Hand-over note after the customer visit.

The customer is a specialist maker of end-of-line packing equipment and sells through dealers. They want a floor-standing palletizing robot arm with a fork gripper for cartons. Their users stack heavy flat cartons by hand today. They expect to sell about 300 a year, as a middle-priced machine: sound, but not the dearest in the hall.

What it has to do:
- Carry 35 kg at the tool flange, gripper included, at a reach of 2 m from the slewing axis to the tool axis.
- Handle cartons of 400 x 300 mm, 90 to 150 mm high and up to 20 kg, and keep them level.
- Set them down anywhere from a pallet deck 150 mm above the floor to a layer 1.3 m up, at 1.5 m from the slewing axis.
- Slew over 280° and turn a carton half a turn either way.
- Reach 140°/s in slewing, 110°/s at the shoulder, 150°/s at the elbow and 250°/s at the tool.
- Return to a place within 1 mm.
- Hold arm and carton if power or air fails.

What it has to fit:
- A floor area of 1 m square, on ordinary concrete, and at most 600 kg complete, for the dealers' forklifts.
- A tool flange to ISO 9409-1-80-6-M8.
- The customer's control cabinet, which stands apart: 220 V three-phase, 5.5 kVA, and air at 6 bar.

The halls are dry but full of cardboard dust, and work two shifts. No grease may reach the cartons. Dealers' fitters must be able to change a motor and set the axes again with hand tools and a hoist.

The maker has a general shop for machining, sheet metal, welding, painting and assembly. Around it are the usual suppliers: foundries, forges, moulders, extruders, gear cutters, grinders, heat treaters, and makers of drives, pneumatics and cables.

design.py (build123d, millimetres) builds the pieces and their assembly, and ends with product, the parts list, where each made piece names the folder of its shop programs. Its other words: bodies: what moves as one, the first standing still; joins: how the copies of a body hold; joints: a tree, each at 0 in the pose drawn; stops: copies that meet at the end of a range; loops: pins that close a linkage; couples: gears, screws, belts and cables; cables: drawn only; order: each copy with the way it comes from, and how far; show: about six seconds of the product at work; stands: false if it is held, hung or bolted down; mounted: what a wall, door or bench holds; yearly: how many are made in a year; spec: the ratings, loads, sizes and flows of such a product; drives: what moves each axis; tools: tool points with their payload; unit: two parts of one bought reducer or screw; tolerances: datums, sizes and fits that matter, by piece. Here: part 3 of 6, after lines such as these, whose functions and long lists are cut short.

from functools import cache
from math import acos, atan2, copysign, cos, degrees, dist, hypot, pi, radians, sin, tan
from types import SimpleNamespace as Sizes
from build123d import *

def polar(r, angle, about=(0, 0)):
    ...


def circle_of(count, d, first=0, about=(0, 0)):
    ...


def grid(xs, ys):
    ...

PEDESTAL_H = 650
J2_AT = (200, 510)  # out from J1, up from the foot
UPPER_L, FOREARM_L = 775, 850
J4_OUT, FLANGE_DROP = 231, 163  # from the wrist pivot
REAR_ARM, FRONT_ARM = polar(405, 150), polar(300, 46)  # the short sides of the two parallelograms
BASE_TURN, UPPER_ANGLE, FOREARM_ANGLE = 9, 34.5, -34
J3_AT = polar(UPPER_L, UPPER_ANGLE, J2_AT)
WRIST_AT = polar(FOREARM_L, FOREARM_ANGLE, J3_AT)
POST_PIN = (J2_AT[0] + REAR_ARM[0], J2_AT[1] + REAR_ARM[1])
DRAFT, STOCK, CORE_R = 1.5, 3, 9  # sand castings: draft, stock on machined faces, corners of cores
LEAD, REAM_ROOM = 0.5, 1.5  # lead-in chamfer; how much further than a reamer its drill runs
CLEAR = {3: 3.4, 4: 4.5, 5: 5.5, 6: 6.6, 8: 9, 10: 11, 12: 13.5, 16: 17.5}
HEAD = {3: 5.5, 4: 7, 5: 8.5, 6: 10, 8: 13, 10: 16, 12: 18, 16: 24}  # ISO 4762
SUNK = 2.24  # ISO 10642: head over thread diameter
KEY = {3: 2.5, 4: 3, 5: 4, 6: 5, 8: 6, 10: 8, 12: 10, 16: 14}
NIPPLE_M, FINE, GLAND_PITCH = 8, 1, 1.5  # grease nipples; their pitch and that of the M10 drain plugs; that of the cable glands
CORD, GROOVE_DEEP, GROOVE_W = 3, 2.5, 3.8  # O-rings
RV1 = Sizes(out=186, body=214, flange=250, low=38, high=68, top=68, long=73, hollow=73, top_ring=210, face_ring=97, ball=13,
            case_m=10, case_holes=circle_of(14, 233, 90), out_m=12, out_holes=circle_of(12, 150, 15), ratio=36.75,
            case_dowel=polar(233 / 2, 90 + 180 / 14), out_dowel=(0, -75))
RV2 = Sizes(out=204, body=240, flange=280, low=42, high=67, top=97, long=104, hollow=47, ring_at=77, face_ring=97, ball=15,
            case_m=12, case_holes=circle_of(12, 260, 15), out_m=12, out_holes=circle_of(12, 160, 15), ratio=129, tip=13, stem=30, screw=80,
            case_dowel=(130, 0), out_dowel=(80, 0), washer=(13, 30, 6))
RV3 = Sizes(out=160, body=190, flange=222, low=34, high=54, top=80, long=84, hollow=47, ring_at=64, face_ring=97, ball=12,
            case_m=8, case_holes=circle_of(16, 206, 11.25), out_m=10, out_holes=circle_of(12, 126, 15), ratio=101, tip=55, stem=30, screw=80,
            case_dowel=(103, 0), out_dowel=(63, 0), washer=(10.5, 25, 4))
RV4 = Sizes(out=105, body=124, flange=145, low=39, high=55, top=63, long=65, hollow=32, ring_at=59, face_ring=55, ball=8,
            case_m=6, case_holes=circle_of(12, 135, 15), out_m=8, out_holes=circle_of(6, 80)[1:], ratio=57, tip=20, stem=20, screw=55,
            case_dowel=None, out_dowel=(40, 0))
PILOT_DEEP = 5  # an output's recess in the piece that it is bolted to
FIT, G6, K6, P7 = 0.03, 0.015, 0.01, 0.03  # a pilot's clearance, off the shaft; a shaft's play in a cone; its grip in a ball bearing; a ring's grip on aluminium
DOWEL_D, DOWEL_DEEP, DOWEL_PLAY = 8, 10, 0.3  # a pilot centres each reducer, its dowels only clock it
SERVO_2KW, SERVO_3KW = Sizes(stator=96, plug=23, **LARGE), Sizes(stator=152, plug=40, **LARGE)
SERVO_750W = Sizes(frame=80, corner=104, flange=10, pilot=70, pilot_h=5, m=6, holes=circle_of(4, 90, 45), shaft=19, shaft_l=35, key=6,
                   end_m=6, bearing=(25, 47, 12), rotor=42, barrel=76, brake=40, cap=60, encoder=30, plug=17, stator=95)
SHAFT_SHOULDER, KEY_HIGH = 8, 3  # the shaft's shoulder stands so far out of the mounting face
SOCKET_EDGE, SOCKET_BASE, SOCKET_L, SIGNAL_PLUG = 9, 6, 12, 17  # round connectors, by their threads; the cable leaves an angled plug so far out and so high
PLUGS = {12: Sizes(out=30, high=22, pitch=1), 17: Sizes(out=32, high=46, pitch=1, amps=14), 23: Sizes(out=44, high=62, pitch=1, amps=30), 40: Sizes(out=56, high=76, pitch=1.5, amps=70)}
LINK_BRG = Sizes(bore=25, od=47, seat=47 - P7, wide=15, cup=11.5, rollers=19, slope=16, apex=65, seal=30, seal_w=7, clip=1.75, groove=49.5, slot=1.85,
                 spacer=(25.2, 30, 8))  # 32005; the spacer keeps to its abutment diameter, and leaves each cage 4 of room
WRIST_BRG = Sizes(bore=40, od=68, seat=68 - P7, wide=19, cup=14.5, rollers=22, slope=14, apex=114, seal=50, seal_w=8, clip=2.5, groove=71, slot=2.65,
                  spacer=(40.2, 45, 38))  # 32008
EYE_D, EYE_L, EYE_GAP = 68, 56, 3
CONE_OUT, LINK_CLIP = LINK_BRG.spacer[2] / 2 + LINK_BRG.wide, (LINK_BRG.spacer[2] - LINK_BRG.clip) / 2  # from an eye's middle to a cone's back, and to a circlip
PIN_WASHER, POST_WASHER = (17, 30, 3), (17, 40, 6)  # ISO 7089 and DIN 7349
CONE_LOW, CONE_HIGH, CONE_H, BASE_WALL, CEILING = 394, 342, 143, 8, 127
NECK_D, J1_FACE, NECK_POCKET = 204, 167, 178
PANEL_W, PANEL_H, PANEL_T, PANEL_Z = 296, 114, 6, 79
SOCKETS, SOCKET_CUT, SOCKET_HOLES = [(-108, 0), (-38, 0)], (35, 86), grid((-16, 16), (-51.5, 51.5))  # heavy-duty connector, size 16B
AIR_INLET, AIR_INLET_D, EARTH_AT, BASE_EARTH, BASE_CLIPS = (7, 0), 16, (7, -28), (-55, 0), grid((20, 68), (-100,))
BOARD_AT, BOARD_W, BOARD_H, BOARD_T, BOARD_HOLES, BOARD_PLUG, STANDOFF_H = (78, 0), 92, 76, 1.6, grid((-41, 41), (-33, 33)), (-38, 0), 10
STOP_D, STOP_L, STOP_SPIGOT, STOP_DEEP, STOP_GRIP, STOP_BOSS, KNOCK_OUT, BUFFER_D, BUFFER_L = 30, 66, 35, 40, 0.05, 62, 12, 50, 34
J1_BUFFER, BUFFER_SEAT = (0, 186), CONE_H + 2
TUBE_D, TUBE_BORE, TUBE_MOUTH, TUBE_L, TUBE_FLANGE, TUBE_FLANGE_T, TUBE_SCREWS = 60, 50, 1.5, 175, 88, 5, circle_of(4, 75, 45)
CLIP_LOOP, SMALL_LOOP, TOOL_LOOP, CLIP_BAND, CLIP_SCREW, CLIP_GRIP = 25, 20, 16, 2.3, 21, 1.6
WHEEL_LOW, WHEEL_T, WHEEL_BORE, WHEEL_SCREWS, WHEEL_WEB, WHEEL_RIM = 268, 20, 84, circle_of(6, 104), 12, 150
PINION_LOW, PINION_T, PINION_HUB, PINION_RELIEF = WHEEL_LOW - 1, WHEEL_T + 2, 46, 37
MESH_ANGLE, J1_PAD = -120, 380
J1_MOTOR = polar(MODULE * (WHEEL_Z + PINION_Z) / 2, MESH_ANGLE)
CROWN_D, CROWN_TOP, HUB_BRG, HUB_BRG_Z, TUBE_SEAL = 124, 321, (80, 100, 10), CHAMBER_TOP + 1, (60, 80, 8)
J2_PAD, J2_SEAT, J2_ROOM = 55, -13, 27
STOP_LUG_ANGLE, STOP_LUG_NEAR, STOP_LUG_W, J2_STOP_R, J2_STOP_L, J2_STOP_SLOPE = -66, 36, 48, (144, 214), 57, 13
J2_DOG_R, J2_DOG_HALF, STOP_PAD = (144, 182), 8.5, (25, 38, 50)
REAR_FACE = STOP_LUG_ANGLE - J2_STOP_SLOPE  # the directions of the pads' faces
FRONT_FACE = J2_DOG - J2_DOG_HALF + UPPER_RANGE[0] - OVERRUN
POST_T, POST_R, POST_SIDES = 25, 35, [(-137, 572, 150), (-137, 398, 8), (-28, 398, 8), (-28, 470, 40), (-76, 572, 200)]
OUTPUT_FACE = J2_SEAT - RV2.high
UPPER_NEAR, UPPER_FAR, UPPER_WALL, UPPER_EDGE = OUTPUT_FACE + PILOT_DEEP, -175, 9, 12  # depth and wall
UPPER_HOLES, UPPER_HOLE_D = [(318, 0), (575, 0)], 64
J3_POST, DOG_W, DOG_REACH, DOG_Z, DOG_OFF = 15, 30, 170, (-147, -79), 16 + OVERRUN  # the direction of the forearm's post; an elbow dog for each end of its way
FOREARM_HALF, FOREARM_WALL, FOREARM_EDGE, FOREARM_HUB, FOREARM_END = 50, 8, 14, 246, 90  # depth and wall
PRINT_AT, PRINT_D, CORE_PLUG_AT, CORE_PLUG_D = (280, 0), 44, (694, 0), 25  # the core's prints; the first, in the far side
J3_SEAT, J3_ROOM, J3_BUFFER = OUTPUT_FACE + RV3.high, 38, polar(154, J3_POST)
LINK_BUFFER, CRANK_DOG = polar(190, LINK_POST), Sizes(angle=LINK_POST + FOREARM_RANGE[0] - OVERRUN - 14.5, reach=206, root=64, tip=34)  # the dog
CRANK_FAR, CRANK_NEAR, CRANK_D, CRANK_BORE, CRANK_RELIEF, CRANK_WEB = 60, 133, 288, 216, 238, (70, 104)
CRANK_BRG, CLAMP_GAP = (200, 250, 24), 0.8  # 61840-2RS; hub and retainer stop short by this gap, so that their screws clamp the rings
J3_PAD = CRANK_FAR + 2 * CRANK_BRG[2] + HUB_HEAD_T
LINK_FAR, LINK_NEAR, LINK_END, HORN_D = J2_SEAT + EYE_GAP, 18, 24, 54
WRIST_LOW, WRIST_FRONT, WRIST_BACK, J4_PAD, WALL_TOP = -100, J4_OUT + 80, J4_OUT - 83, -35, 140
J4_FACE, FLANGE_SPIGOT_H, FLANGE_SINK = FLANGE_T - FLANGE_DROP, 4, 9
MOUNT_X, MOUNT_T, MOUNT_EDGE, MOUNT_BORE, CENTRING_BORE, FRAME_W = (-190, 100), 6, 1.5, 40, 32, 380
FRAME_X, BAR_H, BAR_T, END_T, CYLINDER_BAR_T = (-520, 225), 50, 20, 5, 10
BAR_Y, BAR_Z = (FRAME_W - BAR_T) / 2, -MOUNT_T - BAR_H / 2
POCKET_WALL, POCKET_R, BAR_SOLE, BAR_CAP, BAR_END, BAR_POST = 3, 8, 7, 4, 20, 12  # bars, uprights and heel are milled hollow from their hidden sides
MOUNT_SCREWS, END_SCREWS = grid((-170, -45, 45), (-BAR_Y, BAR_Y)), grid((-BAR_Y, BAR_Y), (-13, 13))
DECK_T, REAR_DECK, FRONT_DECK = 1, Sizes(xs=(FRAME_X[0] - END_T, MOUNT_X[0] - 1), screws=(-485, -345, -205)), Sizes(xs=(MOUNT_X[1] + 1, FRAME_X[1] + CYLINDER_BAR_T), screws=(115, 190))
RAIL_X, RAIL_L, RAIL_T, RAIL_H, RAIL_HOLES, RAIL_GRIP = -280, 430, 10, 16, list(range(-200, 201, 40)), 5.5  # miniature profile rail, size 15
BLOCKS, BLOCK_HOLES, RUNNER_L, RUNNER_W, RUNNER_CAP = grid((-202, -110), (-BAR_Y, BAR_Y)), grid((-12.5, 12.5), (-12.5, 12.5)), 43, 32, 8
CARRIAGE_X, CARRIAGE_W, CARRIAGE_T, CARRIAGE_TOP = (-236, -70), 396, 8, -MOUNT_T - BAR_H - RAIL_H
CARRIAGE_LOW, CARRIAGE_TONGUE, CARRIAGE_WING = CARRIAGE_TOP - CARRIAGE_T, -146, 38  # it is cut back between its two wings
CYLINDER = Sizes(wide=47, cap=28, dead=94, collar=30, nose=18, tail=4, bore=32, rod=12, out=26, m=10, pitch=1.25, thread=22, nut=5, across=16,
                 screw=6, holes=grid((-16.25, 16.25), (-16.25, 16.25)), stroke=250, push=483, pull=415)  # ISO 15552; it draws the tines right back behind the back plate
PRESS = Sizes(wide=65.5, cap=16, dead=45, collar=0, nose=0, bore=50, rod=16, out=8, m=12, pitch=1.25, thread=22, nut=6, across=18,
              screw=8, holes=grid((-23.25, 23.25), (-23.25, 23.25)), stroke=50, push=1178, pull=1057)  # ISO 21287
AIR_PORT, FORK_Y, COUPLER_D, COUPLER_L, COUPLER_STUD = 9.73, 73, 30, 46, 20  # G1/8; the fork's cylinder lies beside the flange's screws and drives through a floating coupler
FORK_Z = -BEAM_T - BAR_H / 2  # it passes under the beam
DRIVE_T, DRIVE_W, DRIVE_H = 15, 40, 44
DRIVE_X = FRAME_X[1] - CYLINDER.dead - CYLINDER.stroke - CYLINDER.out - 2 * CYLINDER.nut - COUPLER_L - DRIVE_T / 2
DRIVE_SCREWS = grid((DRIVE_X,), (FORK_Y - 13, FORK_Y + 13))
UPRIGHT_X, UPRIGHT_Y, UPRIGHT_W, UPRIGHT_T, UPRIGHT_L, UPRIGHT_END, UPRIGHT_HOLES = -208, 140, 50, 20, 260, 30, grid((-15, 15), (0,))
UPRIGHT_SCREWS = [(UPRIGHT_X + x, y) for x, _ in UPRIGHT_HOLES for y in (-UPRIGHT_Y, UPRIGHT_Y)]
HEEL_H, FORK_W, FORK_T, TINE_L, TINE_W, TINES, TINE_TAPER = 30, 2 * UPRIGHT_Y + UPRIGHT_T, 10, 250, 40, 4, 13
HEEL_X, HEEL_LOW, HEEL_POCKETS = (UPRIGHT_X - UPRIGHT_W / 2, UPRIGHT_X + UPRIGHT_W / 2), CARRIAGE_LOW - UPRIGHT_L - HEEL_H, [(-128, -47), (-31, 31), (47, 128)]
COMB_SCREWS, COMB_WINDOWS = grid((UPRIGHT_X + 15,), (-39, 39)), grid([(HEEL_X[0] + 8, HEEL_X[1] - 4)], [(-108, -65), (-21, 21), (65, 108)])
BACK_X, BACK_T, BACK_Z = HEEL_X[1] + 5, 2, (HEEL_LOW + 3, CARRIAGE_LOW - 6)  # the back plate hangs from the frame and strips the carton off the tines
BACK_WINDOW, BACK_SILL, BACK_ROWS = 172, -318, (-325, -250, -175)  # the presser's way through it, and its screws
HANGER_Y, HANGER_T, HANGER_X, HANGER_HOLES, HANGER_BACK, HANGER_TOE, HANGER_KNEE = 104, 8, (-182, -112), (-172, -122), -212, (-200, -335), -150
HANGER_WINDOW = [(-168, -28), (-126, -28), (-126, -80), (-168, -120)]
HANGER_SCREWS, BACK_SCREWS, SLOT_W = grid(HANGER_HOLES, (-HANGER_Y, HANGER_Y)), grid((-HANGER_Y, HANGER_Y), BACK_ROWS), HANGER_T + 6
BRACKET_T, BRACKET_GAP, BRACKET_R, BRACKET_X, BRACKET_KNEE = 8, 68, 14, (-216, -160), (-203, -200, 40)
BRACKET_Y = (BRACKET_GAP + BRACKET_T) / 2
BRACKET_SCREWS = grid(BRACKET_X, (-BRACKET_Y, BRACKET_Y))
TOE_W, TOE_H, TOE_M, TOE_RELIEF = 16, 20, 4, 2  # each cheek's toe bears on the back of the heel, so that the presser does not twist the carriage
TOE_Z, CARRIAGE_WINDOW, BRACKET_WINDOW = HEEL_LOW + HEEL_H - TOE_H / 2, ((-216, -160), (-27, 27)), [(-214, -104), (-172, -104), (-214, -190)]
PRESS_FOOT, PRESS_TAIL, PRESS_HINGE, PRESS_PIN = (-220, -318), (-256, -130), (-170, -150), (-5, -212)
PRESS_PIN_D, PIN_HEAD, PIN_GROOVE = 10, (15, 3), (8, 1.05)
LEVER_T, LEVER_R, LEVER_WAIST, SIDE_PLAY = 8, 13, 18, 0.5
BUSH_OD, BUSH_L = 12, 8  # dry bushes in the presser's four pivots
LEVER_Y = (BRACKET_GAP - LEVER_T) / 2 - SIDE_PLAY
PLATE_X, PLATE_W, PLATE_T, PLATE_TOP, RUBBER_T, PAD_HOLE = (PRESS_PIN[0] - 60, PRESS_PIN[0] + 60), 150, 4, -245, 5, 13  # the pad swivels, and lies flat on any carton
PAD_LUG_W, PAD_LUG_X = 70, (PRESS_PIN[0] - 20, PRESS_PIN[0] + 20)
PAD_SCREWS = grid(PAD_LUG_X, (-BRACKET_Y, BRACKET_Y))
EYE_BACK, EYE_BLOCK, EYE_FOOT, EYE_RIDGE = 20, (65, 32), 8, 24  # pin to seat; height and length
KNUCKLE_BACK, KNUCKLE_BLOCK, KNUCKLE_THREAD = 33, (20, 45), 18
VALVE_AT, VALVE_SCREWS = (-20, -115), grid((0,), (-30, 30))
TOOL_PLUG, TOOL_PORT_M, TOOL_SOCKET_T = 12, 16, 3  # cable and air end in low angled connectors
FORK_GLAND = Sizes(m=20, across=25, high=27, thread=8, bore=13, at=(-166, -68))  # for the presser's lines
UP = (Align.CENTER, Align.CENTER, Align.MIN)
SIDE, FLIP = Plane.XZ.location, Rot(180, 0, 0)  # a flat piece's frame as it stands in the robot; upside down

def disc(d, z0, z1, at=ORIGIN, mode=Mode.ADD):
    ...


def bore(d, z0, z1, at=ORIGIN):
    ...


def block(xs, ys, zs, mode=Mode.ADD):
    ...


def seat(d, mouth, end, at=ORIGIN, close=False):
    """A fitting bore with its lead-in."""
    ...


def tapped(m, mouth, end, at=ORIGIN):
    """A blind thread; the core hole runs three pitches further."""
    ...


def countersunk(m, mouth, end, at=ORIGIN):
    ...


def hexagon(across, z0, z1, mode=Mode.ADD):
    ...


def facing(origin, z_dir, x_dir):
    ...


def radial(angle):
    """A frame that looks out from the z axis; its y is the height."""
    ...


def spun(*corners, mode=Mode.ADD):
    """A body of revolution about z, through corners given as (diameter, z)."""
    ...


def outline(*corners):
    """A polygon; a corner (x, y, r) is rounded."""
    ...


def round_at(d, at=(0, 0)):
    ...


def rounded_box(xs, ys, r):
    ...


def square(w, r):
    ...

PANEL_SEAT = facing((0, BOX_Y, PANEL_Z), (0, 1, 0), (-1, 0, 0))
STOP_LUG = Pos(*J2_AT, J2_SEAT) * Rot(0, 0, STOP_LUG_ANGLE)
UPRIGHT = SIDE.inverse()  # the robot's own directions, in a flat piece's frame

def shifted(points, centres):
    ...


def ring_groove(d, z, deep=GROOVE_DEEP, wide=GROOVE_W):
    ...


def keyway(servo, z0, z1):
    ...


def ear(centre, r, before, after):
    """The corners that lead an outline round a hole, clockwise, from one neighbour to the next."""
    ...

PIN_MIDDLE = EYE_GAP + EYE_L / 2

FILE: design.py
def pockets(frame, boxes, deep):
    for xs, ys in boxes:
        extrude(frame * rounded_box(xs, ys, POCKET_R), -deep, mode=Mode.SUBTRACT)


def bar_side(thick, hand):
    """The frame of a bar's side that looks along y or against it; its x is the piece's."""
    return facing((0, hand * thick / 2, 0), (0, hand, 0), (1, 0, 0))


BAR_ENDS = [facing((FRAME_X[0], 0, BAR_H / 2), (-1, 0, 0), (0, -1, 0)), facing((FRAME_X[1], 0, BAR_H / 2), (1, 0, 0), (0, 1, 0))]
BAR_END_HOLES, BAR_TOP_HOLES, BAR_RAIL_HOLES = [(0, y) for x, y in END_SCREWS[:2]], [(x, 0) for x, y in MOUNT_SCREWS[::2]], [(RAIL_X + x, 0) for x in RAIL_HOLES]
BAR_DECK_HOLES = grid(REAR_DECK.screws + FRONT_DECK.screws, (0,))


def bar_pockets(hand):
    edges = [FRAME_X[0] + BAR_END, *[x + side * BAR_POST / 2 for x, _ in BAR_TOP_HOLES for side in (-1, 1)], FRAME_X[1] - BAR_END]
    return [(xs, sorted((-hand * BAR_SOLE, -hand * (BAR_H - BAR_CAP)))) for xs in zip(edges[::2], edges[1::2])]


def side_bar(hand):
    with BuildPart() as bar:
        block(FRAME_X, (-BAR_T / 2, BAR_T / 2), (0, BAR_H))
        pockets(bar_side(BAR_T, hand), bar_pockets(hand), BAR_T - POCKET_WALL)
        tapped(6, BAR_H, BAR_H - 16, BAR_TOP_HOLES)
        bore(4, BAR_H, BAR_H - BAR_CAP, BAR_DECK_HOLES)
        bore(3, 0, BAR_SOLE + POCKET_R, BAR_RAIL_HOLES)
        with Locations(*BAR_ENDS):
            tapped(6, 0, -13, BAR_END_HOLES)
    return bar.part


def make_near_side_bar():
    return side_bar(1)


def make_far_side_bar():
    return side_bar(-1)


def end_bar(thick):
    with BuildPart() as bar:
        Box(FRAME_W, BAR_H, thick, align=UP)
        countersunk(6, thick, 0, END_SCREWS)
    return bar.part


def make_end_bar():
    return end_bar(END_T)


CYLINDER_AT = (FORK_Y, FORK_Z - BAR_Z)
CYLINDER_SCREWS = shifted(CYLINDER.holes, [CYLINDER_AT])


def make_cylinder_bar():
    with BuildPart() as bar:
        add(end_bar(CYLINDER_BAR_T))
        extrude(Pos(*CYLINDER_AT) * square(BAR_H, 5), CYLINDER_BAR_T)
        seat(CYLINDER.collar, 0, CYLINDER.tail + 1, [CYLINDER_AT])
        countersunk(CYLINDER.screw, CYLINDER_BAR_T, 0, CYLINDER_SCREWS)
    return bar.part


def make_carriage_plate():
    (back, front), edge, slot = CARRIAGE_X, CARRIAGE_W / 2, HANGER_X[0] - 4
    inner, outer = HANGER_Y - SLOT_W / 2, HANGER_Y + SLOT_W / 2  # slots that run off the hangers
    half = [(CARRIAGE_TONGUE, inner, 4), (slot, inner, 6), (slot, outer, 6), (CARRIAGE_TONGUE - 24, outer, 10), (front, edge - CARRIAGE_WING, 4), (front, edge, 4), (back, edge, 4)]
    with BuildPart() as plate:
        extrude(outline(*half, *[(x, -y, r) for x, y, r in reversed(half)]), CARRIAGE_T)
        pockets(Pos(0, 0, CARRIAGE_T), [CARRIAGE_WINDOW], CARRIAGE_T)
        bore(FORK_GLAND.m, 0, CARRIAGE_T, [FORK_GLAND.at])
        bore(CLEAR[3], 0, CARRIAGE_T, shifted(BLOCK_HOLES, BLOCKS))
        bore(CLEAR[5], 0, CARRIAGE_T, BRACKET_SCREWS)
        bore(CLEAR[6], 0, CARRIAGE_T, DRIVE_SCREWS)
        bore(CLEAR[8], 0, CARRIAGE_T, UPRIGHT_SCREWS)
    return plate.part


DRIVE_FACE = facing((DRIVE_X, FORK_Y, FORK_Z - CARRIAGE_TOP), (1, 0, 0), (0, 1, 0))


def make_drive_lug():
    with BuildPart() as lug_:
        with Locations((DRIVE_X, FORK_Y)):
            Box(DRIVE_T, DRIVE_W, DRIVE_H, align=UP)
        tapped(6, 0, 15, DRIVE_SCREWS)
        with Locations(DRIVE_FACE):
            bore(CYLINDER.m, -DRIVE_T, DRIVE_T)
    return lug_.part


UPRIGHT_POCKET = ((POCKET_WALL + 1 - UPRIGHT_W / 2, UPRIGHT_W / 2 - POCKET_WALL - 1), (UPRIGHT_END, UPRIGHT_L - UPRIGHT_END))
HEEL_BOXES = grid([(HEEL_X[0] + POCKET_WALL, HEEL_X[1] - POCKET_WALL)], HEEL_POCKETS)
HEEL_BACK, TOE_SCREWS = facing((HEEL_X[0], 0, TOE_Z - HEEL_LOW), (-1, 0, 0), (0, 1, 0)), grid((-BRACKET_Y, BRACKET_Y), (0,))


def make_upright():
    with BuildPart() as bar:
        Box(UPRIGHT_W, UPRIGHT_T, UPRIGHT_L, align=UP)
        pockets(bar_side(UPRIGHT_T, -1), [UPRIGHT_POCKET], UPRIGHT_T - POCKET_WALL)
        tapped(8, 0, 23, UPRIGHT_HOLES)
        tapped(8, UPRIGHT_L, UPRIGHT_L - 23, UPRIGHT_HOLES)
    return bar.part


def make_heel_bar():
    with BuildPart() as bar:
        block(HEEL_X, (-FORK_W / 2, FORK_W / 2), (0, HEEL_H))
        pockets(FLIP, HEEL_BOXES, HEEL_H - POCKET_WALL)
        bore(CLEAR[8], 0, HEEL_H, UPRIGHT_SCREWS)
        tapped(8, 0, 18, COMB_SCREWS)
        with Locations(HEEL_BACK):
            tapped(TOE_M, 0, -11, TOE_SCREWS)
    return bar.part


def make_tine_comb():
    corners, tip = [(HEEL_X[0], FORK_W / 2, 3), (HEEL_X[0], -FORK_W / 2, 3)], HEEL_X[1] + TINE_L
    for k in range(TINES):
        y = k * (FORK_W - TINE_W) / (TINES - 1) - FORK_W / 2
        corners += [(HEEL_X[1] + 10, y, 8)] * (k > 0) + [(tip, y + TINE_TAPER, 6), (tip, y + TINE_W - TINE_TAPER, 6)] + [(HEEL_X[1] + 10, y + TINE_W, 8)] * (k < TINES - 1)
    corners[2:2], corners[len(corners):] = [(HEEL_X[1] + 10, -FORK_W / 2)], [(HEEL_X[1] + 10, FORK_W / 2)]
    with BuildPart() as comb:
        extrude(outline(*corners), FORK_T)
        pockets(Pos(0, 0, FORK_T), COMB_WINDOWS, FORK_T)
        countersunk(8, 0, FORK_T, UPRIGHT_SCREWS + COMB_SCREWS)
    return comb.part


def make_back_plate():
    (low, high), notch, ledge = BACK_Z, HANGER_Y + SLOT_W / 2, HANGER_KNEE - 4
    half = [(FORK_W / 2, low, 3), (FORK_W / 2, high, 3), (notch, high, 3), (notch, ledge, 3), (BACK_WINDOW / 2, ledge, 3), (BACK_WINDOW / 2, BACK_SILL, 10)]
    with BuildPart() as plate:
        extrude(outline(*half, *[(-x, y, r) for x, y, r in reversed(half)]), BACK_T)
        bore(CLEAR[5], 0, BACK_T, BACK_SCREWS)
    return plate.part


def edge_holes(y, thick, way):
    """The frame of tapped holes in the edge of a plate that stands on it or hangs from it."""
    return facing((0, y, thick / 2), (0, way, 0), (1, 0, 0))


HANGER_FACE = facing((BACK_X, 0, HANGER_T / 2), (1, 0, 0), (0, 1, 0))


def make_plate_hanger():
    (back, front), shoulder = HANGER_X, BACK_Z[1]
    with BuildPart() as hanger:
        extrude(outline((back, -MOUNT_T), (front, -MOUNT_T), (front, shoulder, 10), (BACK_X, HANGER_KNEE, 5), (BACK_X, HANGER_TOE[1], 3), (*HANGER_TOE, 3),
                        (HANGER_BACK, HANGER_KNEE), (HANGER_BACK, shoulder, 5), (back, shoulder, 3)), HANGER_T)
        extrude(outline(*[(x, y, 6) for x, y in HANGER_WINDOW]), HANGER_T, mode=Mode.SUBTRACT)
        with Locations(edge_holes(-MOUNT_T, HANGER_T, 1)):
            tapped(5, 0, -16, grid(HANGER_HOLES, (0,)))
        with Locations(HANGER_FACE):
            tapped(5, 0, -12, grid(BACK_ROWS, (0,)))
    return hanger.part


TOE_FACE = facing((HEEL_X[0], TOE_Z, BRACKET_T / 2), (-1, 0, 0), (0, 1, 0))


def make_bracket_cheek():
    back, front = (BRACKET_X[0] - 12, CARRIAGE_LOW), (BRACKET_X[1] + 12, CARRIAGE_LOW)
    instep, tip, rear = TOE_Z + TOE_H / 2 + 2 * TOE_RELIEF, TOE_Z - TOE_H / 2, HEEL_X[0] - TOE_W
    toe = [(PRESS_FOOT[0] + BRACKET_R, instep, BRACKET_R), (HEEL_X[0], instep, TOE_RELIEF), (HEEL_X[0], tip, 2), (rear, tip, 4), (rear, instep, 30), (back[0], PRESS_FOOT[1] + 40, 60)]
    with BuildPart() as cheek:
        extrude(outline(back, front, *ear(PRESS_HINGE, BRACKET_R, front, BRACKET_KNEE), BRACKET_KNEE, *toe), BRACKET_T)
        extrude(outline(*[(x, y, 6) for x, y in BRACKET_WINDOW]), BRACKET_T, mode=Mode.SUBTRACT)
        seat(PRESS_PIN_D, BRACKET_T, 0, [PRESS_FOOT, PRESS_HINGE])
        with Locations(edge_holes(CARRIAGE_LOW, BRACKET_T, 1)):
            tapped(5, 0, -14, grid(BRACKET_X, (0,)))
        with Locations(TOE_FACE):
            bore(CLEAR[TOE_M], 0, TOE_W)
    return cheek.part


def make_presser_lever():
    slope = degrees(atan2(PRESS_PIN[1] - PRESS_TAIL[1], PRESS_PIN[0] - PRESS_TAIL[0]))
    over, under = ((*polar(LEVER_WAIST, slope + turn, PRESS_HINGE), 100) for turn in (90, -90))
    with BuildPart() as lever:
        extrude(outline(*ear(PRESS_TAIL, LEVER_R, under, over), over, *ear(PRESS_PIN, LEVER_R, over, under), under), LEVER_T)
        seat(BUSH_OD, LEVER_T, 0, [PRESS_HINGE])
        seat(PRESS_PIN_D, LEVER_T, 0, [PRESS_TAIL, PRESS_PIN])
    return lever.part


def make_pad_lug():
    back, front = ((PRESS_PIN[0] + side * PAD_LUG_W / 2, PLATE_TOP + 8, 5) for side in (-1, 1))
    with BuildPart() as lug_:
        extrude(outline((back[0], PLATE_TOP), back, *ear(PRESS_PIN, LEVER_R, back, front), front, (front[0], PLATE_TOP)), BRACKET_T)
        seat(BUSH_OD, BRACKET_T, 0, [PRESS_PIN])
        with Locations(edge_holes(PLATE_TOP, BRACKET_T, -1)):
            tapped(5, 0, -10, grid(PAD_LUG_X, (0,)))
    return lug_.part


def make_presser_plate():
    with BuildPart() as plate:
        extrude(rounded_box(PLATE_X, (-PLATE_W / 2, PLATE_W / 2), 10), PLATE_T)
        countersunk(5, 0, PLATE_T, PAD_SCREWS)
    return plate.part


def make_presser_pad():
    with BuildPart() as pad:
        extrude(rounded_box(PLATE_X, (-PLATE_W / 2, PLATE_W / 2), 10), RUBBER_T)
        bore(PAD_HOLE, 0, RUBBER_T, PAD_SCREWS)
    return pad.part


EYE_W, KNUCKLE_W = BRACKET_GAP - 2 * SIDE_PLAY, 2 * LEVER_Y - LEVER_T - 2 * SIDE_PLAY
ACROSS = radial(0)


def make_cylinder_eye():
    with BuildPart() as eye:  # z along the cylinder, from the pin
        block((-EYE_W / 2, EYE_W / 2), (-EYE_BLOCK[0] / 2, EYE_BLOCK[0] / 2), (EYE_BACK - EYE_FOOT, EYE_BACK))
        block((-EYE_W / 2, EYE_W / 2), (-EYE_RIDGE / 2, EYE_RIDGE / 2), (EYE_BACK - EYE_BLOCK[1], EYE_BACK))
        bore(CLEAR[PRESS.screw], EYE_BACK - EYE_FOOT, EYE_BACK, PRESS.holes)
        with Locations(ACROSS):
            seat(BUSH_OD, EYE_W / 2, 0)
            seat(BUSH_OD, -EYE_W / 2, 0)
    return eye.part


def make_rod_knuckle():
    with BuildPart() as knuckle:
        block((-KNUCKLE_W / 2, KNUCKLE_W / 2), (-KNUCKLE_BLOCK[0] / 2, KNUCKLE_BLOCK[0] / 2), (-KNUCKLE_BACK, KNUCKLE_BLOCK[1] - KNUCKLE_BACK))
        bore(PRESS.m, -KNUCKLE_BACK, KNUCKLE_THREAD - KNUCKLE_BACK)
        bore(round(PRESS.m - PRESS.pitch, 1), -KNUCKLE_BACK, KNUCKLE_THREAD + 3 * PRESS.pitch - KNUCKLE_BACK)
        with Locations(ACROSS):
            seat(BUSH_OD, KNUCKLE_W / 2, 0)
            seat(BUSH_OD, -KNUCKLE_W / 2, 0)
    return knuckle.part


HINGE_GRIP, KNUCKLE_GRIP = BRACKET_GAP + 2 * BRACKET_T, 2 * LEVER_Y + LEVER_T


def pin_profile(grip):
    d, end = PRESS_PIN_D - 0.04, -grip - SIDE_PLAY - PIN_GROOVE[1] - 3
    return [(d - 2, end), (d, end + 1), (d, 0), (PIN_HEAD[0], 0), (PIN_HEAD[0], PIN_HEAD[1] - LEAD), (PIN_HEAD[0] - 1, PIN_HEAD[1])]


def pin_groove_at(grip):
    return -grip - SIDE_PLAY - PIN_GROOVE[1] / 2


def headed_pin(grip):
    """A pin with a groove for a DIN 6799 clip; z = 0 under its head."""
    with BuildPart() as pin:
        profile = pin_profile(grip)
        spun((0, profile[0][1]), *profile, (0, PIN_HEAD[1]))
        ring_groove(PRESS_PIN_D, pin_groove_at(grip), (PRESS_PIN_D - PIN_GROOVE[0]) / 2, PIN_GROOVE[1])
    return pin.part


def make_hinge_pin():
    return headed_pin(HINGE_GRIP)


def make_knuckle_pin():
    return headed_pin(KNUCKLE_GRIP)


# ---- Bought: fasteners
CAP, BUTTON, FLAT, HEX = "ISO4762", "ISO7380", "ISO10642", "ISO4017"


@cache
def screw(standard, m, length):
    with BuildPart() as part:
        spun((0, 0), (m, 0), (m, 0.1 * m - length), (0.8 * m, -length), (0, -length))
        if standard == CAP:
            spun((0, 0), (HEAD[m], 0), (HEAD[m], 0.9 * m), (HEAD[m] - 0.2 * m, m), (0, m))
            hexagon(KEY[m], 0.45 * m, m, Mode.SUBTRACT)
        elif standard == BUTTON:
            spun((0, 0), (1.9 * m, 0), (1.9 * m, 0.08 * m), (1.5 * m, 0.35 * m), (0.8 * m, 0.55 * m), (0, 0.55 * m))
            hexagon(0.62 * m, 0.2 * m, m, Mode.SUBTRACT)
        elif standard == FLAT:
            spun((0, 0), (SUNK * m, 0), (m, (1 - SUNK) * m / 2), (0, (1 - SUNK) * m / 2))
            hexagon(0.62 * m, -0.44 * m, 0, Mode.SUBTRACT)
        else:
            hexagon(1.5 * m, 0, 0.625 * m)
    return part.part


@cache
def nut(m, across, high, collar=0):
    with BuildPart() as part:
        hexagon(across, 0, high)
        edge = 0.06 * across
        spun((0, 0), (across, 0), (1.2 * across, edge), (1.2 * across, high - edge), (across, high), (0, high), mode=Mode.INTERSECT)
        if collar:
            disc(0.92 * across, high, high + collar)
        bore(m, 0, high + collar)
    return part.part


@cache
def washer(inner, outer, thick):
    with BuildPart() as part:
        disc(outer, 0, thick)
        bore(inner, 0, thick)
    return part.part


@cache
def dowel(d, length):
    with BuildPart() as part:
        spun((0, 0), (0.8 * d, 0), (d, 0.1 * d), (d, length - 0.1 * d), (0.8 * d, length), (0, length))
    return part.part


@cache
def o_ring(inner, cord):
    with BuildPart() as part:
        Torus((inner + cord) / 2, cord / 2)
    return part.part


def make_anchor():
    with BuildPart() as part:  # what stands out of the floor
        spun((0, 0), (16, 0), (16, 44), (13, 46), (0, 46))
    return part.part


def make_standoff():
    with BuildPart() as part:
        hexagon(5.5, 0, STANDOFF_H)
        bore(3, 0, STANDOFF_H)
    return part.part


def make_e_clip():
    with BuildPart() as part:
        disc(16, 0, 1)
        bore(PIN_GROOVE[0], 0, 1)
        extrude(outline((0, 3.3), (3, 3.3), (9, 4), (9, -4), (3, -3.3), (0, -3.3)), 1, mode=Mode.SUBTRACT)
    return part.part


def make_grease_nipple():
    with BuildPart() as part:
        spun((0, -5.5), (NIPPLE_M - 1, -5.5), (NIPPLE_M, -5), (NIPPLE_M, 3), (4.9, 4.4), (4.9, 5.8), (6.5, 6.8), (6.5, 7.9), (3.2, 10.5), (0, 10.5))
        hexagon(9, 0, 3)
    return part.part


def make_drain_plug():
    with BuildPart() as part:
        spun((0, -8), (9, -8), (10, -7.4), (10, -0.6), (9, 0), (0, 0))
        hexagon(5, -4, 0, Mode.SUBTRACT)
    return part.part


@cache
def make_dry_bush():
    with BuildPart() as part:
        spun((PRESS_PIN_D, 0), (BUSH_OD - 0.4, 0), (BUSH_OD, 0.6), (BUSH_OD, BUSH_L - 0.6), (BUSH_OD - 0.4, BUSH_L), (PRESS_PIN_D, BUSH_L))
    return part.part


def gland(size):
    with BuildPart() as part:
        spun((0, -size.thread), (size.m - 1.4, -size.thread), (size.m, 0.7 - size.thread), (size.m, 0), (0.96 * size.across, 0), (0.96 * size.across, 0.75 * size.high),
             (size.bore + 2.4, size.high), (0, size.high))
        hexagon(size.across, 1, 0.24 * size.high)
        hexagon(size.across, 0.28 * size.high, 0.64 * size.high)  # dome nut
        bore(size.bore, -size.thread, size.high)
    return part.part


@cache
def make_grommet():
    """z = 0 on the outside of the upper arm's wall."""
    d, inner = UPPER_HOLE_D, UPPER_HOLE_D - 8
    with BuildPart() as part:
        spun((inner + 3, 2), (d + 4, 2), (d + 6, 0), (d, 0), (d, -UPPER_WALL), (d + 3, -UPPER_WALL), (d, -UPPER_WALL - 2), (inner + 3, -UPPER_WALL - 2), (inner, -UPPER_WALL), (inner, 0))
    return part.part


def make_core_plug():
    d = CORE_PLUG_D + 0.08
    with BuildPart() as part:
        spun((0, -4), (d - 2, -4), (d - 2, 0), (d, 0), (d, -4), (d - 2, -5), (0, -5))
    return part.part


FEED_D, FEED_PITCH = 18, 18  # the two cables from the cabinet


@cache
def cable_clip(loop):
    """A rubber-lined P-clip; its screw is at the origin, and the cables run along y."""
    centre = (-CLIP_SCREW, loop / 2 + CLIP_BAND)
    with BuildPart() as part:
        with BuildSketch(Plane.XZ):
            add([round_at(2 * centre[1], centre), outline((-CLIP_SCREW, 0), (6, 0), (6, CLIP_GRIP), (-CLIP_SCREW, CLIP_GRIP))])
            add(round_at(loop, centre), mode=Mode.SUBTRACT)
        extrude(amount=6, both=True)
        bore(5.3, 0, CLIP_GRIP)
    return part.part


def make_cable_tie():
    with BuildPart() as tie:
        with BuildSketch():
            SlotCenterToCenter(FEED_PITCH, FEED_D + 2)
            with Locations((0, FEED_D / 2 + 3)):
                Rectangle(7, 6)
            with Locations((0, FEED_D / 2 + 12)):
                Rectangle(1.3, 22)
            SlotCenterToCenter(FEED_PITCH, FEED_D - 0.6, mode=Mode.SUBTRACT)
        extrude(amount=2.4, both=True)
    return tie.part


# ---- Bought: bearings and seals; z = 0 at the back of a taper bearing's cup, and at a seal's air side
TAPER = {"link": LINK_BRG, "wrist": WRIST_BRG}


@cache
def taper_cup(size):
    brg = TAPER[size]
    race = lambda z: 2 * (brg.apex + z) * tan(radians(brg.slope)) + 0.1
    with BuildPart() as part:
        spun((race(0), 0), (brg.od - 1, 0), (brg.od, LEAD), (brg.od, brg.cup), (race(brg.cup), brg.cup))
    return part.part


@cache
def taper_cone(size):
    brg = TAPER[size]
    half, low, high = brg.slope / 8.5, 0.13 * brg.wide, 0.81 * brg.wide
    race = lambda z: 2 * (brg.apex + z) * tan(radians(brg.slope - 2 * half)) + 0.2
    along, length = (brg.apex + (low + high) / 2) / cos(radians(brg.slope - half)), high - low
    with BuildPart() as part:
        spun((brg.bore, 0), (race(low) + 1, 0), (race(low) + 1, low - 1), (race(low), low - 1), (race(high), high + 1), (race(high) + 3.5, high + 1), (race(high) + 3.5, brg.wide),
             (brg.bore + 1, brg.wide), (brg.bore, brg.wide - LEAD))
        with Locations(*[Rot(0, 0, 360 * k / brg.rollers) * Pos(0, 0, -brg.apex) * Rot(0, brg.slope - half, 0) * Pos(0, 0, along) for k in range(brg.rollers)]):
            Cone((along - length / 2) * tan(radians(half)), (along + length / 2) * tan(radians(half)), length)
    return part.part


@cache
def circlip(size):
    brg = TAPER[size]
    with BuildPart() as part:
        disc(brg.groove, -brg.clip / 2, brg.clip / 2)
        bore(0.86 * brg.groove, -brg.clip, brg.clip, [(0, -0.02 * brg.od)])
        block((-4, 4), (-brg.od, 0), (-brg.clip, brg.clip), Mode.SUBTRACT)
    return part.part


@cache
def ball_row(d, ball):
    """Balls in their cage, about z = 0."""
    with BuildPart() as part:
        spun((d - 0.22 * ball, -0.15 * ball), (d + 0.22 * ball, -0.15 * ball), (d + 0.22 * ball, 0.6 * ball), (d - 0.22 * ball, 0.6 * ball))
        with PolarLocations(d / 2, 2 * round(d / ball)):
            Sphere(ball / 2)
    return part.part


def raceway(d, ball, z):
    with Locations((0, 0, z)):
        Torus(d / 2, 0.505 * ball, mode=Mode.SUBTRACT)


@cache
def thin_ring(size, outer):
    inner_d, outer_d, wide = size
    pitch, ball = (inner_d + outer_d) / 2, (outer_d - inner_d) / 4
    with BuildPart() as part:
        add(washer(pitch + 0.6 * ball, outer_d, wide) if outer else washer(inner_d, pitch - 0.6 * ball, wide))
        chamfer(part.edges().filter_by(GeomType.CIRCLE), 0.04 * wide)
        raceway(pitch, ball, wide / 2)
    return part.part


def thin_balls(size):
    return Pos(0, 0, size[2] / 2) * ball_row((size[0] + size[1]) / 2, (size[1] - size[0]) / 4)


def bearing_seal(size):
    pitch, ball = (size[0] + size[1]) / 2, (size[1] - size[0]) / 4
    return washer(pitch - 0.6 * ball, pitch + 0.6 * ball, 0.1 * size[2])


@cache
def lip_seal(d, outer, wide):
    shell = [(d + k * (outer - d), z * wide) for k, z in ((0.93, 0), (1, 0.1), (1, 0.9), (0.93, 1), (0.76, 1), (0.72, 0.28))]
    lip = [(d + k * wide, z * wide) for k, z in ((0.6, 0.28), (0.72, 0.88), (0.46, 0.95), (0, 0.72), (0.41, 0.28), (0.44, 0))]
    with BuildPart() as part:
        spun(*shell, *lip)
    return part.part


# ---- Bought: two-stage cycloidal reducers. The output runs in two rows of angular-contact balls
OUTPUT_LIP, OUTPUT_THREAD = 13, 2.2  # the seal's land; thread depth over diameter


def ball_heights(rv):
    return OUTPUT_LIP + rv.ball, rv.top - rv.ball


def face_groove(inner, z, way):
    middle, floor = inner + CORD, z + way * GROOVE_DEEP
    spun((middle - GROOVE_W, z), (middle + GROOVE_W, z), (middle + GROOVE_W, floor), (middle - GROOVE_W, floor), mode=Mode.SUBTRACT)


def reducer_case(rv):
    start, inner = PILOT_DEEP + 2, rv.out + 0.2
    with BuildPart() as case:
        spun((inner, start), (rv.body - 2, start), (rv.body, start + 1), (rv.body, rv.low), (rv.flange - FIT, rv.low), (rv.flange - FIT, rv.high), (inner, rv.high))
        if rv is RV1:  # each case seals inside its circle of screws
            face_groove(rv.top_ring, rv.top, -1)
        else:
            spun((inner, rv.high), (rv.body - FIT, rv.high), (rv.body - FIT, rv.top - 1), (rv.body - 2, rv.top), (inner, rv.top))
            ring_groove(rv.body, rv.ring_at)
        for z in ball_heights(rv):
            raceway(rv.out - 4, rv.ball, z)
        bore(CLEAR[rv.case_m], rv.low, rv.high, rv.case_holes)
        if rv.case_dowel:
            bore(DOWEL_D + DOWEL_PLAY, rv.low, rv.high, [rv.case_dowel])
    return case.part


def reducer_output(rv):
    with BuildPart() as output:
        spun((rv.hollow, 0), (rv.out - 2, 0), (rv.out - FIT, 1), (rv.out - FIT, OUTPUT_LIP), (rv.out - 8, OUTPUT_LIP), (rv.out - 8, rv.long), (rv.hollow, rv.long))
        if rv is not RV1:  # the first stage's spur gears close round the input
            spun((rv.stem + 2, rv.tip + 2), (rv.hollow, rv.tip + 2), (rv.hollow, rv.tip + 17), (rv.stem + 2, rv.tip + 17))
        for z in ball_heights(rv):
            raceway(rv.out - 4, rv.ball, z)
        face_groove(rv.face_ring, 0, 1)
        tapped(rv.out_m, 0, OUTPUT_THREAD * rv.out_m, rv.out_holes)
        bore(DOWEL_D + DOWEL_PLAY, 0, DOWEL_DEEP + 2, [rv.out_dowel])
    return output.part


def input_screw_seat(rv, servo, face):
    return face - servo.shaft_l + 2 * servo.end_m - rv.screw


def input_gear(rv, servo, face):
    """Keyed on the motor's shaft, whose mounting face lies at that height."""
    sleeve, floor = rv.hollow - 2, face - servo.shaft_l
    with BuildPart() as gear:
        spun((0, rv.tip), (rv.stem, rv.tip), (rv.stem, floor - 16), (sleeve - 3, floor - 16), (sleeve, floor - 13), (sleeve, face - SHAFT_SHOULDER - 3),
             (sleeve - 3, face - SHAFT_SHOULDER - 1), (0, face - SHAFT_SHOULDER - 1))
        seat(servo.shaft, face - SHAFT_SHOULDER - 1, floor)
        keyway(servo, floor, face)
        bore(CLEAR[servo.end_m], rv.tip, floor)
        bore(HEAD[servo.end_m] + 1, rv.tip - 1, input_screw_seat(rv, servo, face))
    return gear.part


def make_centre_gear():
    """The J1 reducer's hollow input, with the seat of the centre wheel and the journal of its bearing."""
    seat_z, journal = WHEEL_LOW - J1_FACE, HUB_BRG_Z - J1_FACE
    with BuildPart() as gear:
        spun((TUBE_D + 4, 45), (RV1.hollow - 2, 45), (RV1.hollow - 2, seat_z - 14), (118, seat_z - 14), (118, seat_z), (WHEEL_BORE - 0.02, seat_z), (WHEEL_BORE - 0.02, journal),
             (HUB_BRG[0], journal), (HUB_BRG[0], journal + HUB_BRG[2] - 1), (HUB_BRG[0] - 2, journal + HUB_BRG[2]), (TUBE_D + 4, journal + HUB_BRG[2]))
        bore(6, seat_z - 14, seat_z, WHEEL_SCREWS)
    return gear.part


# ---- Bought: servos; z = 0 at the mounting face, the shaft toward -z, the sockets toward -y
def stack(servo):
    return servo.bearing[2] + 5, servo.stator - servo.bearing[2] - 5


def servo_frame(servo):
    half, flute = servo.frame / 2, HEAD[servo.m] / 2 + 3
    start = servo.holes[0][0] - flute
    with BuildPart() as frame:
        with BuildSketch():
            Rectangle(servo.frame, servo.frame)
            Circle(servo.corner / 2, mode=Mode.INTERSECT)
        extrude(amount=servo.stator)
        with BuildSketch(Plane.XY.offset(servo.flange)):
            with PolarLocations(0, 4):
                add(rounded_box((start, half + 20), (start, half + 20), flute))
                add([Pos(half, k * half / 3.2) * round_at(half / 12) for k in (-1, 0, 1)])  # cooling grooves
        extrude(amount=servo.stator, mode=Mode.SUBTRACT)
        spun((0, 0), (servo.pilot - FIT, 0), (servo.pilot - FIT, LEAD - servo.pilot_h), (servo.pilot - 1, -servo.pilot_h), (0, -servo.pilot_h))
        ring_groove(servo.pilot, -servo.pilot_h / 2 + 0.3, 1.5, 2.6)
        bore(CLEAR[servo.m], 0, servo.flange, servo.holes)
        bore(servo.bearing[0] + 0.2, -servo.pilot_h, 0)
        bore(servo.bearing[1], 0, servo.stator)
        bore(0.84 * servo.frame, *stack(servo))
    return frame.part


def servo_stator(servo):
    with BuildPart() as stator:
        disc(0.84 * servo.frame, *stack(servo))
        bore(servo.rotor + 1.4, *stack(servo))
    return stator.part

def servo_rotor(servo):
    (low, high), tail, back = stack(servo), servo.shaft - 8, servo.stator + servo.brake
    with BuildPart() as rotor:
        spun((0, -servo.shaft_l), (servo.shaft - 2, -servo.shaft_l), (servo.shaft - 0.01, 1 - servo.shaft_l), (servo.shaft - 0.01, -SHAFT_SHOULDER), (servo.bearing[0], -SHAFT_SHOULDER),
             (servo.bearing[0], servo.stator), (tail, servo.stator), (tail, back + 12), (0, back + 12))
        disc(servo.bearing[0] + 6, low - 5, high + 5)
        disc(servo.rotor, low + 0.5, high - 0.5)  # magnets
        disc(0.7 * servo.barrel, servo.stator + 11, servo.stator + 17)  # brake disc
        disc(0.6 * servo.cap, back + 9, back + 11)  # code disc
        block((0, servo.shaft / 2 + KEY_HIGH), (0.01 - servo.key / 2, servo.key / 2 - 0.01), (4 - servo.shaft_l, -SHAFT_SHOULDER - 6))
        tapped(servo.end_m, -servo.shaft_l, 2.4 * servo.end_m - servo.shaft_l)
    return rotor.part


def socket_frame(d, z):
    """Where a plug sits on a round housing, pointing away from it."""
    return facing((0, -d / 2 - SOCKET_BASE, z), (0, -1, 0), (1, 0, 0))


def servo_socket(size, at):
    with Locations(at):
        block((-size / 2 - 2, size / 2 + 2), (-size / 2 - 2, size / 2 + 2), (-SOCKET_BASE - 4, 0))
        disc(size, 0, SOCKET_L)


def power_socket(servo):
    return socket_frame(servo.barrel, servo.stator + SOCKET_EDGE + servo.plug / 2)


def signal_socket(servo):
    return socket_frame(servo.cap, servo.stator + servo.brake + servo.encoder / 2)


def servo_brake(servo):
    back = servo.stator + servo.brake
    with BuildPart() as brake:
        disc(servo.barrel, servo.stator, back)
        fillet(brake.edges().group_by(Axis.Z)[-1], 3)
        servo_socket(servo.plug, power_socket(servo))
        bore(servo.shaft - 7, servo.stator, back)
        bore(servo.bearing[1] - 8, servo.stator, servo.stator + 2)
        bore(0.7 * servo.barrel + 2, servo.stator + 10.7, servo.stator + 17.3)
        bore(servo.m - 2, back - 3, back, circle_of(4, (servo.barrel + servo.cap) / 2, 45))
    return brake.part


def cap_screws(servo):
    return circle_of(4, servo.cap - 14, 45)


def servo_encoder(servo):
    back = servo.stator + servo.brake
    with BuildPart() as encoder:
        disc(servo.cap, back, back + servo.encoder)
        fillet(encoder.edges().group_by(Axis.Z)[-1], 3)
        servo_socket(SIGNAL_PLUG, signal_socket(servo))
        bore(0.6 * servo.cap + 3, back, back + 14)
        bore(4, back + servo.encoder - 13, back + servo.encoder, cap_screws(servo))
    return encoder.part


def servo_bearing(servo):
    return washer(*servo.bearing)


@cache
def angled_plug(size):
    out, high = PLUGS[size].out, PLUGS[size].high
    with BuildPart() as plug:
        disc(1.35 * size, 0, size)  # coupling nut
        disc(1.1 * size, size, high)
        with Locations((0, 0, high)):
            Box(1.25 * size, 1.25 * size, 1.25 * size)
        with Locations(Pos(0, 0, high) * ACROSS):
            disc(size, 0, out - 0.4 * size)
            hexagon(0.95 * size, out - 0.4 * size, out)
        bore(size, 0, SOCKET_L + 1)
    return plug.part


# ---- Bought: base connectors; z = 0 on the connector plate
HOUSING, SOCKET_FLANGE, SOCKET_FOOT, SOCKET_H, HOOD_H, HOOD_GLAND = (43, 93), 5, 113, 29, 64, (28, 72)
LATCH_W, LATCH_T, LATCH_Y, LATCH_Z = 56, 4, (20, 62), (18, 40)


def make_base_socket():
    with BuildPart() as socket:
        extrude(rounded_box((-HOUSING[0] / 2, HOUSING[0] / 2), (-SOCKET_FOOT / 2, SOCKET_FOOT / 2), 4), SOCKET_FLANGE)
        extrude(rounded_box((-HOUSING[0] / 2, HOUSING[0] / 2), (-HOUSING[1] / 2, HOUSING[1] / 2), 6), SOCKET_H)
        block((1 - SOCKET_CUT[0] / 2, SOCKET_CUT[0] / 2 - 1), (1.5 - SOCKET_CUT[1] / 2, SOCKET_CUT[1] / 2 - 1.5), (-16, SOCKET_H + 10))  # insert
        with PolarLocations(0, 2):  # a stirrup latch on its pegs at each end
            block((-LATCH_W / 2, LATCH_W / 2), (LATCH_Y[0] + 3, LATCH_Y[0] + 9), (LATCH_Z[0] + 2, LATCH_Z[0] + 8))
            block((-LATCH_W / 2, LATCH_W / 2), (LATCH_Y[1] - LATCH_T, LATCH_Y[1]), LATCH_Z)
            for x in (-LATCH_W / 2, LATCH_W / 2 - LATCH_T):
                block((x, x + LATCH_T), LATCH_Y, LATCH_Z)
        bore(CLEAR[4], 0, SOCKET_FLANGE, SOCKET_HOLES)
    return socket.part


def make_base_hood():
    with BuildPart() as hood:
        extrude(Pos(0, 0, SOCKET_H) * rounded_box((-HOUSING[0] / 2, HOUSING[0] / 2), (-HOUSING[1] / 2, HOUSING[1] / 2), 6), HOOD_H)
        fillet(hood.edges().group_by(Axis.Z)[-1], 5)
        with Locations(facing((0, 0, SOCKET_H + HOOD_H / 2), (0, -1, 0), (1, 0, 0))):
            disc(HOOD_GLAND[0], 0, HOOD_GLAND[1])
            hexagon(HOOD_GLAND[0] + 2, HOUSING[1] / 2, HOUSING[1] / 2 + 7)
        block((0.9 - SOCKET_CUT[0] / 2, SOCKET_CUT[0] / 2 - 0.9), (1.4 - SOCKET_CUT[1] / 2, SOCKET_CUT[1] / 2 - 1.4), (0, SOCKET_H + 11), Mode.SUBTRACT)
    return hood.part


def make_air_inlet():
    with BuildPart() as union:
        hexagon(19, 0, 5)
        disc(15, 5, 14)
        disc(AIR_INLET_D, -20, 0)
        bore(8, -20, 14)
    return union.part


# ---- Bought: gripper
CYLINDER_THREAD, ELBOW_TUBE = 15, (21, 14)


def rail_section(play=0):
    half = [(7.5 + play, -play), (7.5 + play, 5.5), (6.3 + play, 6.5), (6.3 + play, 7.5), (7.5 + play, 8.5), (7.5 + play, RAIL_T + play)]
    return Plane.YZ * outline(*half, *[(-y, z) for y, z in half[::-1]])


def make_rail():
    with BuildPart() as rail:
        extrude(rail_section(), RAIL_L / 2, both=True)
        bore(CLEAR[3], 0, RAIL_T, grid(RAIL_HOLES, (0,)))
        bore(6, RAIL_GRIP, RAIL_T, grid(RAIL_HOLES, (0,)))
    return rail.part


def make_rail_block():
    with BuildPart() as runner:
        block((-RUNNER_L / 2, RUNNER_L / 2), (-RUNNER_W / 2, RUNNER_W / 2), (4, RAIL_H))
        extrude(rail_section(0.1), RUNNER_L, both=True, mode=Mode.SUBTRACT)
        bore(3, RAIL_H - 5, RAIL_H, BLOCK_HOLES)
    return runner.part


def make_rail_block_cap():
    with BuildPart() as cap:  # both end caps, and the sealing strips between them
        with PolarLocations(0, 2):
            block((RUNNER_L / 2, RUNNER_L / 2 + RUNNER_CAP), (-RUNNER_W / 2, RUNNER_W / 2), (3, RAIL_H - 0.5))
        block((-RUNNER_L / 2, RUNNER_L / 2), (-RUNNER_W / 2 + 3, RUNNER_W / 2 - 3), (3, 4))
        extrude(rail_section(0.1), RUNNER_L, both=True, mode=Mode.SUBTRACT)
    return cap.part


def port_frames(c):
    return [facing((0, c.wide / 2, z), (0, 1, 0), (1, 0, 0)) for z in (c.cap / 2, c.dead + c.stroke - c.cap / 2)]


def rod_shoulder(c):
    return c.dead + c.stroke + c.out


def cylinder_barrel(c):
    """z = 0 at the rear face; the ports face +y."""
    length = c.dead + c.stroke
    with BuildPart() as barrel:
        extrude(square(c.wide - 3, 6), length)
        for z in (0, length - c.cap):
            extrude(Pos(0, 0, z) * square(c.wide, c.wide / 10), c.cap)
        if c.collar:
            disc(c.collar - 0.1, -c.tail, length + c.nose)
        bore(c.bore, c.cap, length - c.cap)
        bore(c.rod + 0.1, c.cap, length + c.nose)
        bore(c.screw, 0, CYLINDER_THREAD, c.holes)
        with Locations(*port_frames(c)):
            bore(AIR_PORT, 0, -8)
    return barrel.part


def cylinder_rod(c):
    """Drawn in, in the barrel's frame."""
    shoulder = rod_shoulder(c)
    with BuildPart() as rod:
        disc(c.bore - 0.1, c.cap + 0.05, c.dead - c.cap - 0.05)
        disc(c.rod, c.cap + 1, shoulder)
        spun((0, shoulder), (c.m, shoulder), (c.m, shoulder + c.thread - 1), (c.m - 2, shoulder + c.thread), (0, shoulder + c.thread))
    return rod.part


def make_rod_coupler():
    with BuildPart() as coupler:
        hexagon(19, 0, 14)
        disc(COUPLER_D, 14, COUPLER_L - 8)
        hexagon(12, COUPLER_L - 8, COUPLER_L)
        disc(CYLINDER.m, COUPLER_L, COUPLER_L + COUPLER_STUD)
        bore(CYLINDER.m, 0, COUPLER_STUD)
    return coupler.part


def make_tool_socket():
    with BuildPart() as socket:
        disc(TOOL_PORT_M, -MOUNT_T - 2, 0)
        hexagon(19, 0, TOOL_SOCKET_T)
        disc(TOOL_PLUG, TOOL_SOCKET_T, TOOL_SOCKET_T + SOCKET_L)
    return socket.part


def make_tool_air_inlet():
    with BuildPart() as elbow:
        disc(TOOL_PORT_M, -MOUNT_T - 6, 0)
        hexagon(19, 0, 5)
        disc(15, 5, 22)
        with Locations(Pos(0, 0, ELBOW_TUBE[1]) * ACROSS):
            disc(14, 0, ELBOW_TUBE[0])
            bore(8, ELBOW_TUBE[0] - 4, ELBOW_TUBE[0])
    return elbow.part


def make_air_elbow():
    with BuildPart() as elbow:
        disc(AIR_PORT, -6, 0)
        hexagon(13, 0, 5)
        disc(12, 5, 20)
        with Locations(Pos(0, 0, ELBOW_TUBE[1]) * ACROSS):
            disc(11.6, 0, ELBOW_TUBE[0])
            bore(6, ELBOW_TUBE[0] - 4, ELBOW_TUBE[0])
    return elbow.part


VALVE_L, VALVE_W, VALVE_BASE = 60, 72, 20


def make_valve_island():
    with BuildPart() as island:
        Box(VALVE_L, VALVE_W, VALVE_BASE, align=UP)
        for y in (-10, 10):  # two spool valves, with a coil at each end
            block((-VALVE_L / 2, VALVE_L / 2), (y - 9, y + 9), (VALVE_BASE, VALVE_BASE + 27))
            block((-VALVE_L / 2 - 26, VALVE_L / 2 + 26), (y - 8, y + 8), (VALVE_BASE + 1, VALVE_BASE + 26))
        bore(CLEAR[4], 0, VALVE_BASE, VALVE_SCREWS)
    return island.part


# ---- Where things stand
def spots(frame, points, z=0, turn=Location()):
    return [frame * Pos(x, y, z) * turn for x, y in points]


def point(frame, x=0, y=0, z=0):
    return [round(v, 3) for v in (frame * Pos(x, y, z)).position]


def way(frame, x=0, y=0, z=1):
    return [round(b - a, 5) for a, b in zip(frame.position, (frame * Pos(x, y, z)).position)]


FLOOR = Rot(0, 0, BASE_TURN)
BASE, TURRET = FLOOR * Pos(0, 0, PEDESTAL_H), Pos(0, 0, PEDESTAL_H)
PANEL = BASE * PANEL_SEAT
HATCH_SEAT = PANEL * Pos(*BOARD_AT, PANEL_T)
BOARD = HATCH_SEAT * Pos(0, 0, -STANDOFF_H) * FLIP
CHEEK = TURRET * SIDE
SHOULDER, CRANK, WRIST = CHEEK * Pos(*J2_AT), CHEEK * Pos(*J3_AT), CHEEK * Pos(*WRIST_AT)
UPPER, FOREARM = SHOULDER * Rot(0, 0, UPPER_ANGLE), CRANK * Rot(0, 0, FOREARM_ANGLE)
ELBOW = UPPER * Pos(UPPER_L, 0)
REAR, FRONT = CHEEK * Pos(*POST_PIN) * Rot(0, 0, UPPER_ANGLE), CRANK * Pos(*FRONT_ARM) * Rot(0, 0, FOREARM_ANGLE)
J4_AXIS = WRIST * UPRIGHT * Pos(J4_OUT, 0)
TOOL = J4_AXIS * Pos(0, 0, -FLANGE_DROP)
MESH = Rot(0, 0, MESH_ANGLE)
CENTRE_GEAR, PINION = TURRET * Pos(0, 0, J1_FACE) * MESH, TURRET * Pos(*J1_MOTOR, PINION_LOW) * MESH
PLUGS_BACK = Rot(0, 0, -90)

# Each driven axis: its reducer and servo, the frames of case, output, motor and rotor, the bodies that carry case and output, and how the plugs point
J1 = Sizes(name="J1", rv=RV1, servo=SERVO_2KW, case=TURRET * Pos(0, 0, J1_FACE), output=BASE * Pos(0, 0, J1_FACE), on="turret", out_on="base",
           motor=TURRET * Pos(*J1_MOTOR, J1_PAD) * PLUGS_BACK, rotor=TURRET * Pos(*J1_MOTOR, J1_PAD) * MESH, plugs=(-90, 180))
J2 = Sizes(name="J2", rv=RV2, servo=SERVO_3KW, case=SHOULDER * Pos(0, 0, OUTPUT_FACE), output=UPPER * Pos(0, 0, OUTPUT_FACE), on="turret", out_on="upper arm",
           motor=SHOULDER * Pos(0, 0, J2_PAD), face=J2_PAD - OUTPUT_FACE, plugs=(180, 180))
J3 = Sizes(name="J3", rv=RV3, servo=SERVO_2KW, case=FOREARM * Pos(0, 0, OUTPUT_FACE), output=ELBOW * Pos(0, 0, OUTPUT_FACE), on="forearm", out_on="upper arm",
           motor=FOREARM * Pos(0, 0, J3_PAD), face=J3_PAD - OUTPUT_FACE, plugs=(180, 180))
J4 = Sizes(name="J4", rv=RV4, servo=SERVO_750W, case=J4_AXIS * Pos(0, 0, J4_FACE), output=J4_AXIS * Pos(0, 0, J4_FACE), on="wrist", out_on="tool",
           motor=J4_AXIS * Pos(0, 0, J4_PAD) * PLUGS_BACK, face=J4_PAD - J4_FACE, plugs=(-90, 180))
AXES = (J1, J2, J3, J4)
for axis in AXES[1:]:
    axis.rotor, axis.input = axis.motor, axis.motor * Pos(0, 0, -axis.face)
for axis in AXES:
    axis.power_plug = axis.motor * power_socket(axis.servo) * Rot(0, 0, axis.plugs[0])
    axis.signal_plug = axis.motor * signal_socket(axis.servo) * Rot(0, 0, axis.plugs[1])
    axis.rows = [axis.case * Pos(0, 0, z) for z in ball_heights(axis.rv)]
    axis.bearings = [axis.motor * Pos(0, 0, z) for z in (0, axis.servo.stator - axis.servo.bearing[2])]
    axis.cap_screws = spots(axis.motor, cap_screws(axis.servo), axis.servo.stator + axis.servo.brake + axis.servo.encoder)

# The four link eyes, at their middles, with the bodies of eye and pin
EYE_FAR, EYE_NEAR = LINK_FAR + EYE_L / 2, CRANK_FAR + EYE_L / 2
EYES = [REAR * Pos(0, 0, EYE_FAR), CRANK * Pos(*REAR_ARM, EYE_NEAR), CRANK * Pos(*FRONT_ARM, EYE_NEAR), FRONT * Pos(FOREARM_L, 0, EYE_FAR)]
EYE_BODIES, PIN_BODIES = ["rear link", "crank", "crank", "front link"], ["turret", "rear link", "front link", "wrist"]
LINK_BEARINGS = [eye * turn * Pos(0, 0, LINK_BRG.spacer[2] / 2) for eye in EYES for turn in (FLIP, Location())]
LINK_SEALS = [eye * Pos(0, 0, -EYE_L / 2) for eye in EYES] + [EYES[3] * FLIP * Pos(0, 0, -EYE_L / 2)]
WRIST_SIDES = [WRIST * FLIP, WRIST]
CRANK_BEARINGS = [CRANK * Pos(0, 0, CRANK_FAR + k * CRANK_BRG[2]) for k in (0, 1)]
CRANK_SEALS = [place * Pos(0, 0, CRANK_BRG[2] / 2) * side * Pos(0, 0, 0.35 * CRANK_BRG[2]) for place in CRANK_BEARINGS for side in (FLIP, Location())]
POST_NUT = EYES[0] * Pos(0, 0, -PIN_MIDDLE - POST_T) * FLIP
PIN_WASHERS = [eye * Pos(0, 0, CONE_OUT) for eye in EYES[:3]]
PIN_NUTS = [place * Pos(0, 0, PIN_WASHER[2]) for place in PIN_WASHERS] + [POST_NUT * Pos(0, 0, POST_WASHER[2])]

J1_STOP = BASE * Pos(*J1_BUFFER, BUFFER_SEAT)
J2_STOP = CHEEK * STOP_LUG
J3_STOP = FOREARM * Pos(*J3_BUFFER, -FOREARM_HALF) * FLIP
LINK_STOP = FOREARM * Pos(*LINK_BUFFER, FOREARM_HALF)
BUFFERS = [J1_STOP * Pos(0, 0, STOP_L - BUFFER_L), J3_STOP * Pos(0, 0, -DOG_Z[1] - 2 - FOREARM_HALF), LINK_STOP * Pos(0, 0, CRANK_WEB[0] - FOREARM_HALF)]
STOP_PADS = [SHOULDER * Rot(0, 0, face) * Rot(lean, 0, 0) * Pos(sum(J2_DOG_R) / 2, side * STOP_PAD[0], J2_SEAT - J2_STOP_L) * Rot(0, 0, -90 * side)
             for face, side, lean in ((REAR_FACE, 1, 0), (FRONT_FACE, -1, -DRAFT))]
CABLE_TIE = facing((290, 336, 615), (-1, 0, 0.55), (0, 1, 0)) * Rot(0, 0, 180)
EARTHS = [PANEL * Pos(*EARTH_AT) * FLIP, BASE * Pos(*BASE_EARTH, CONE_H) * FLIP]
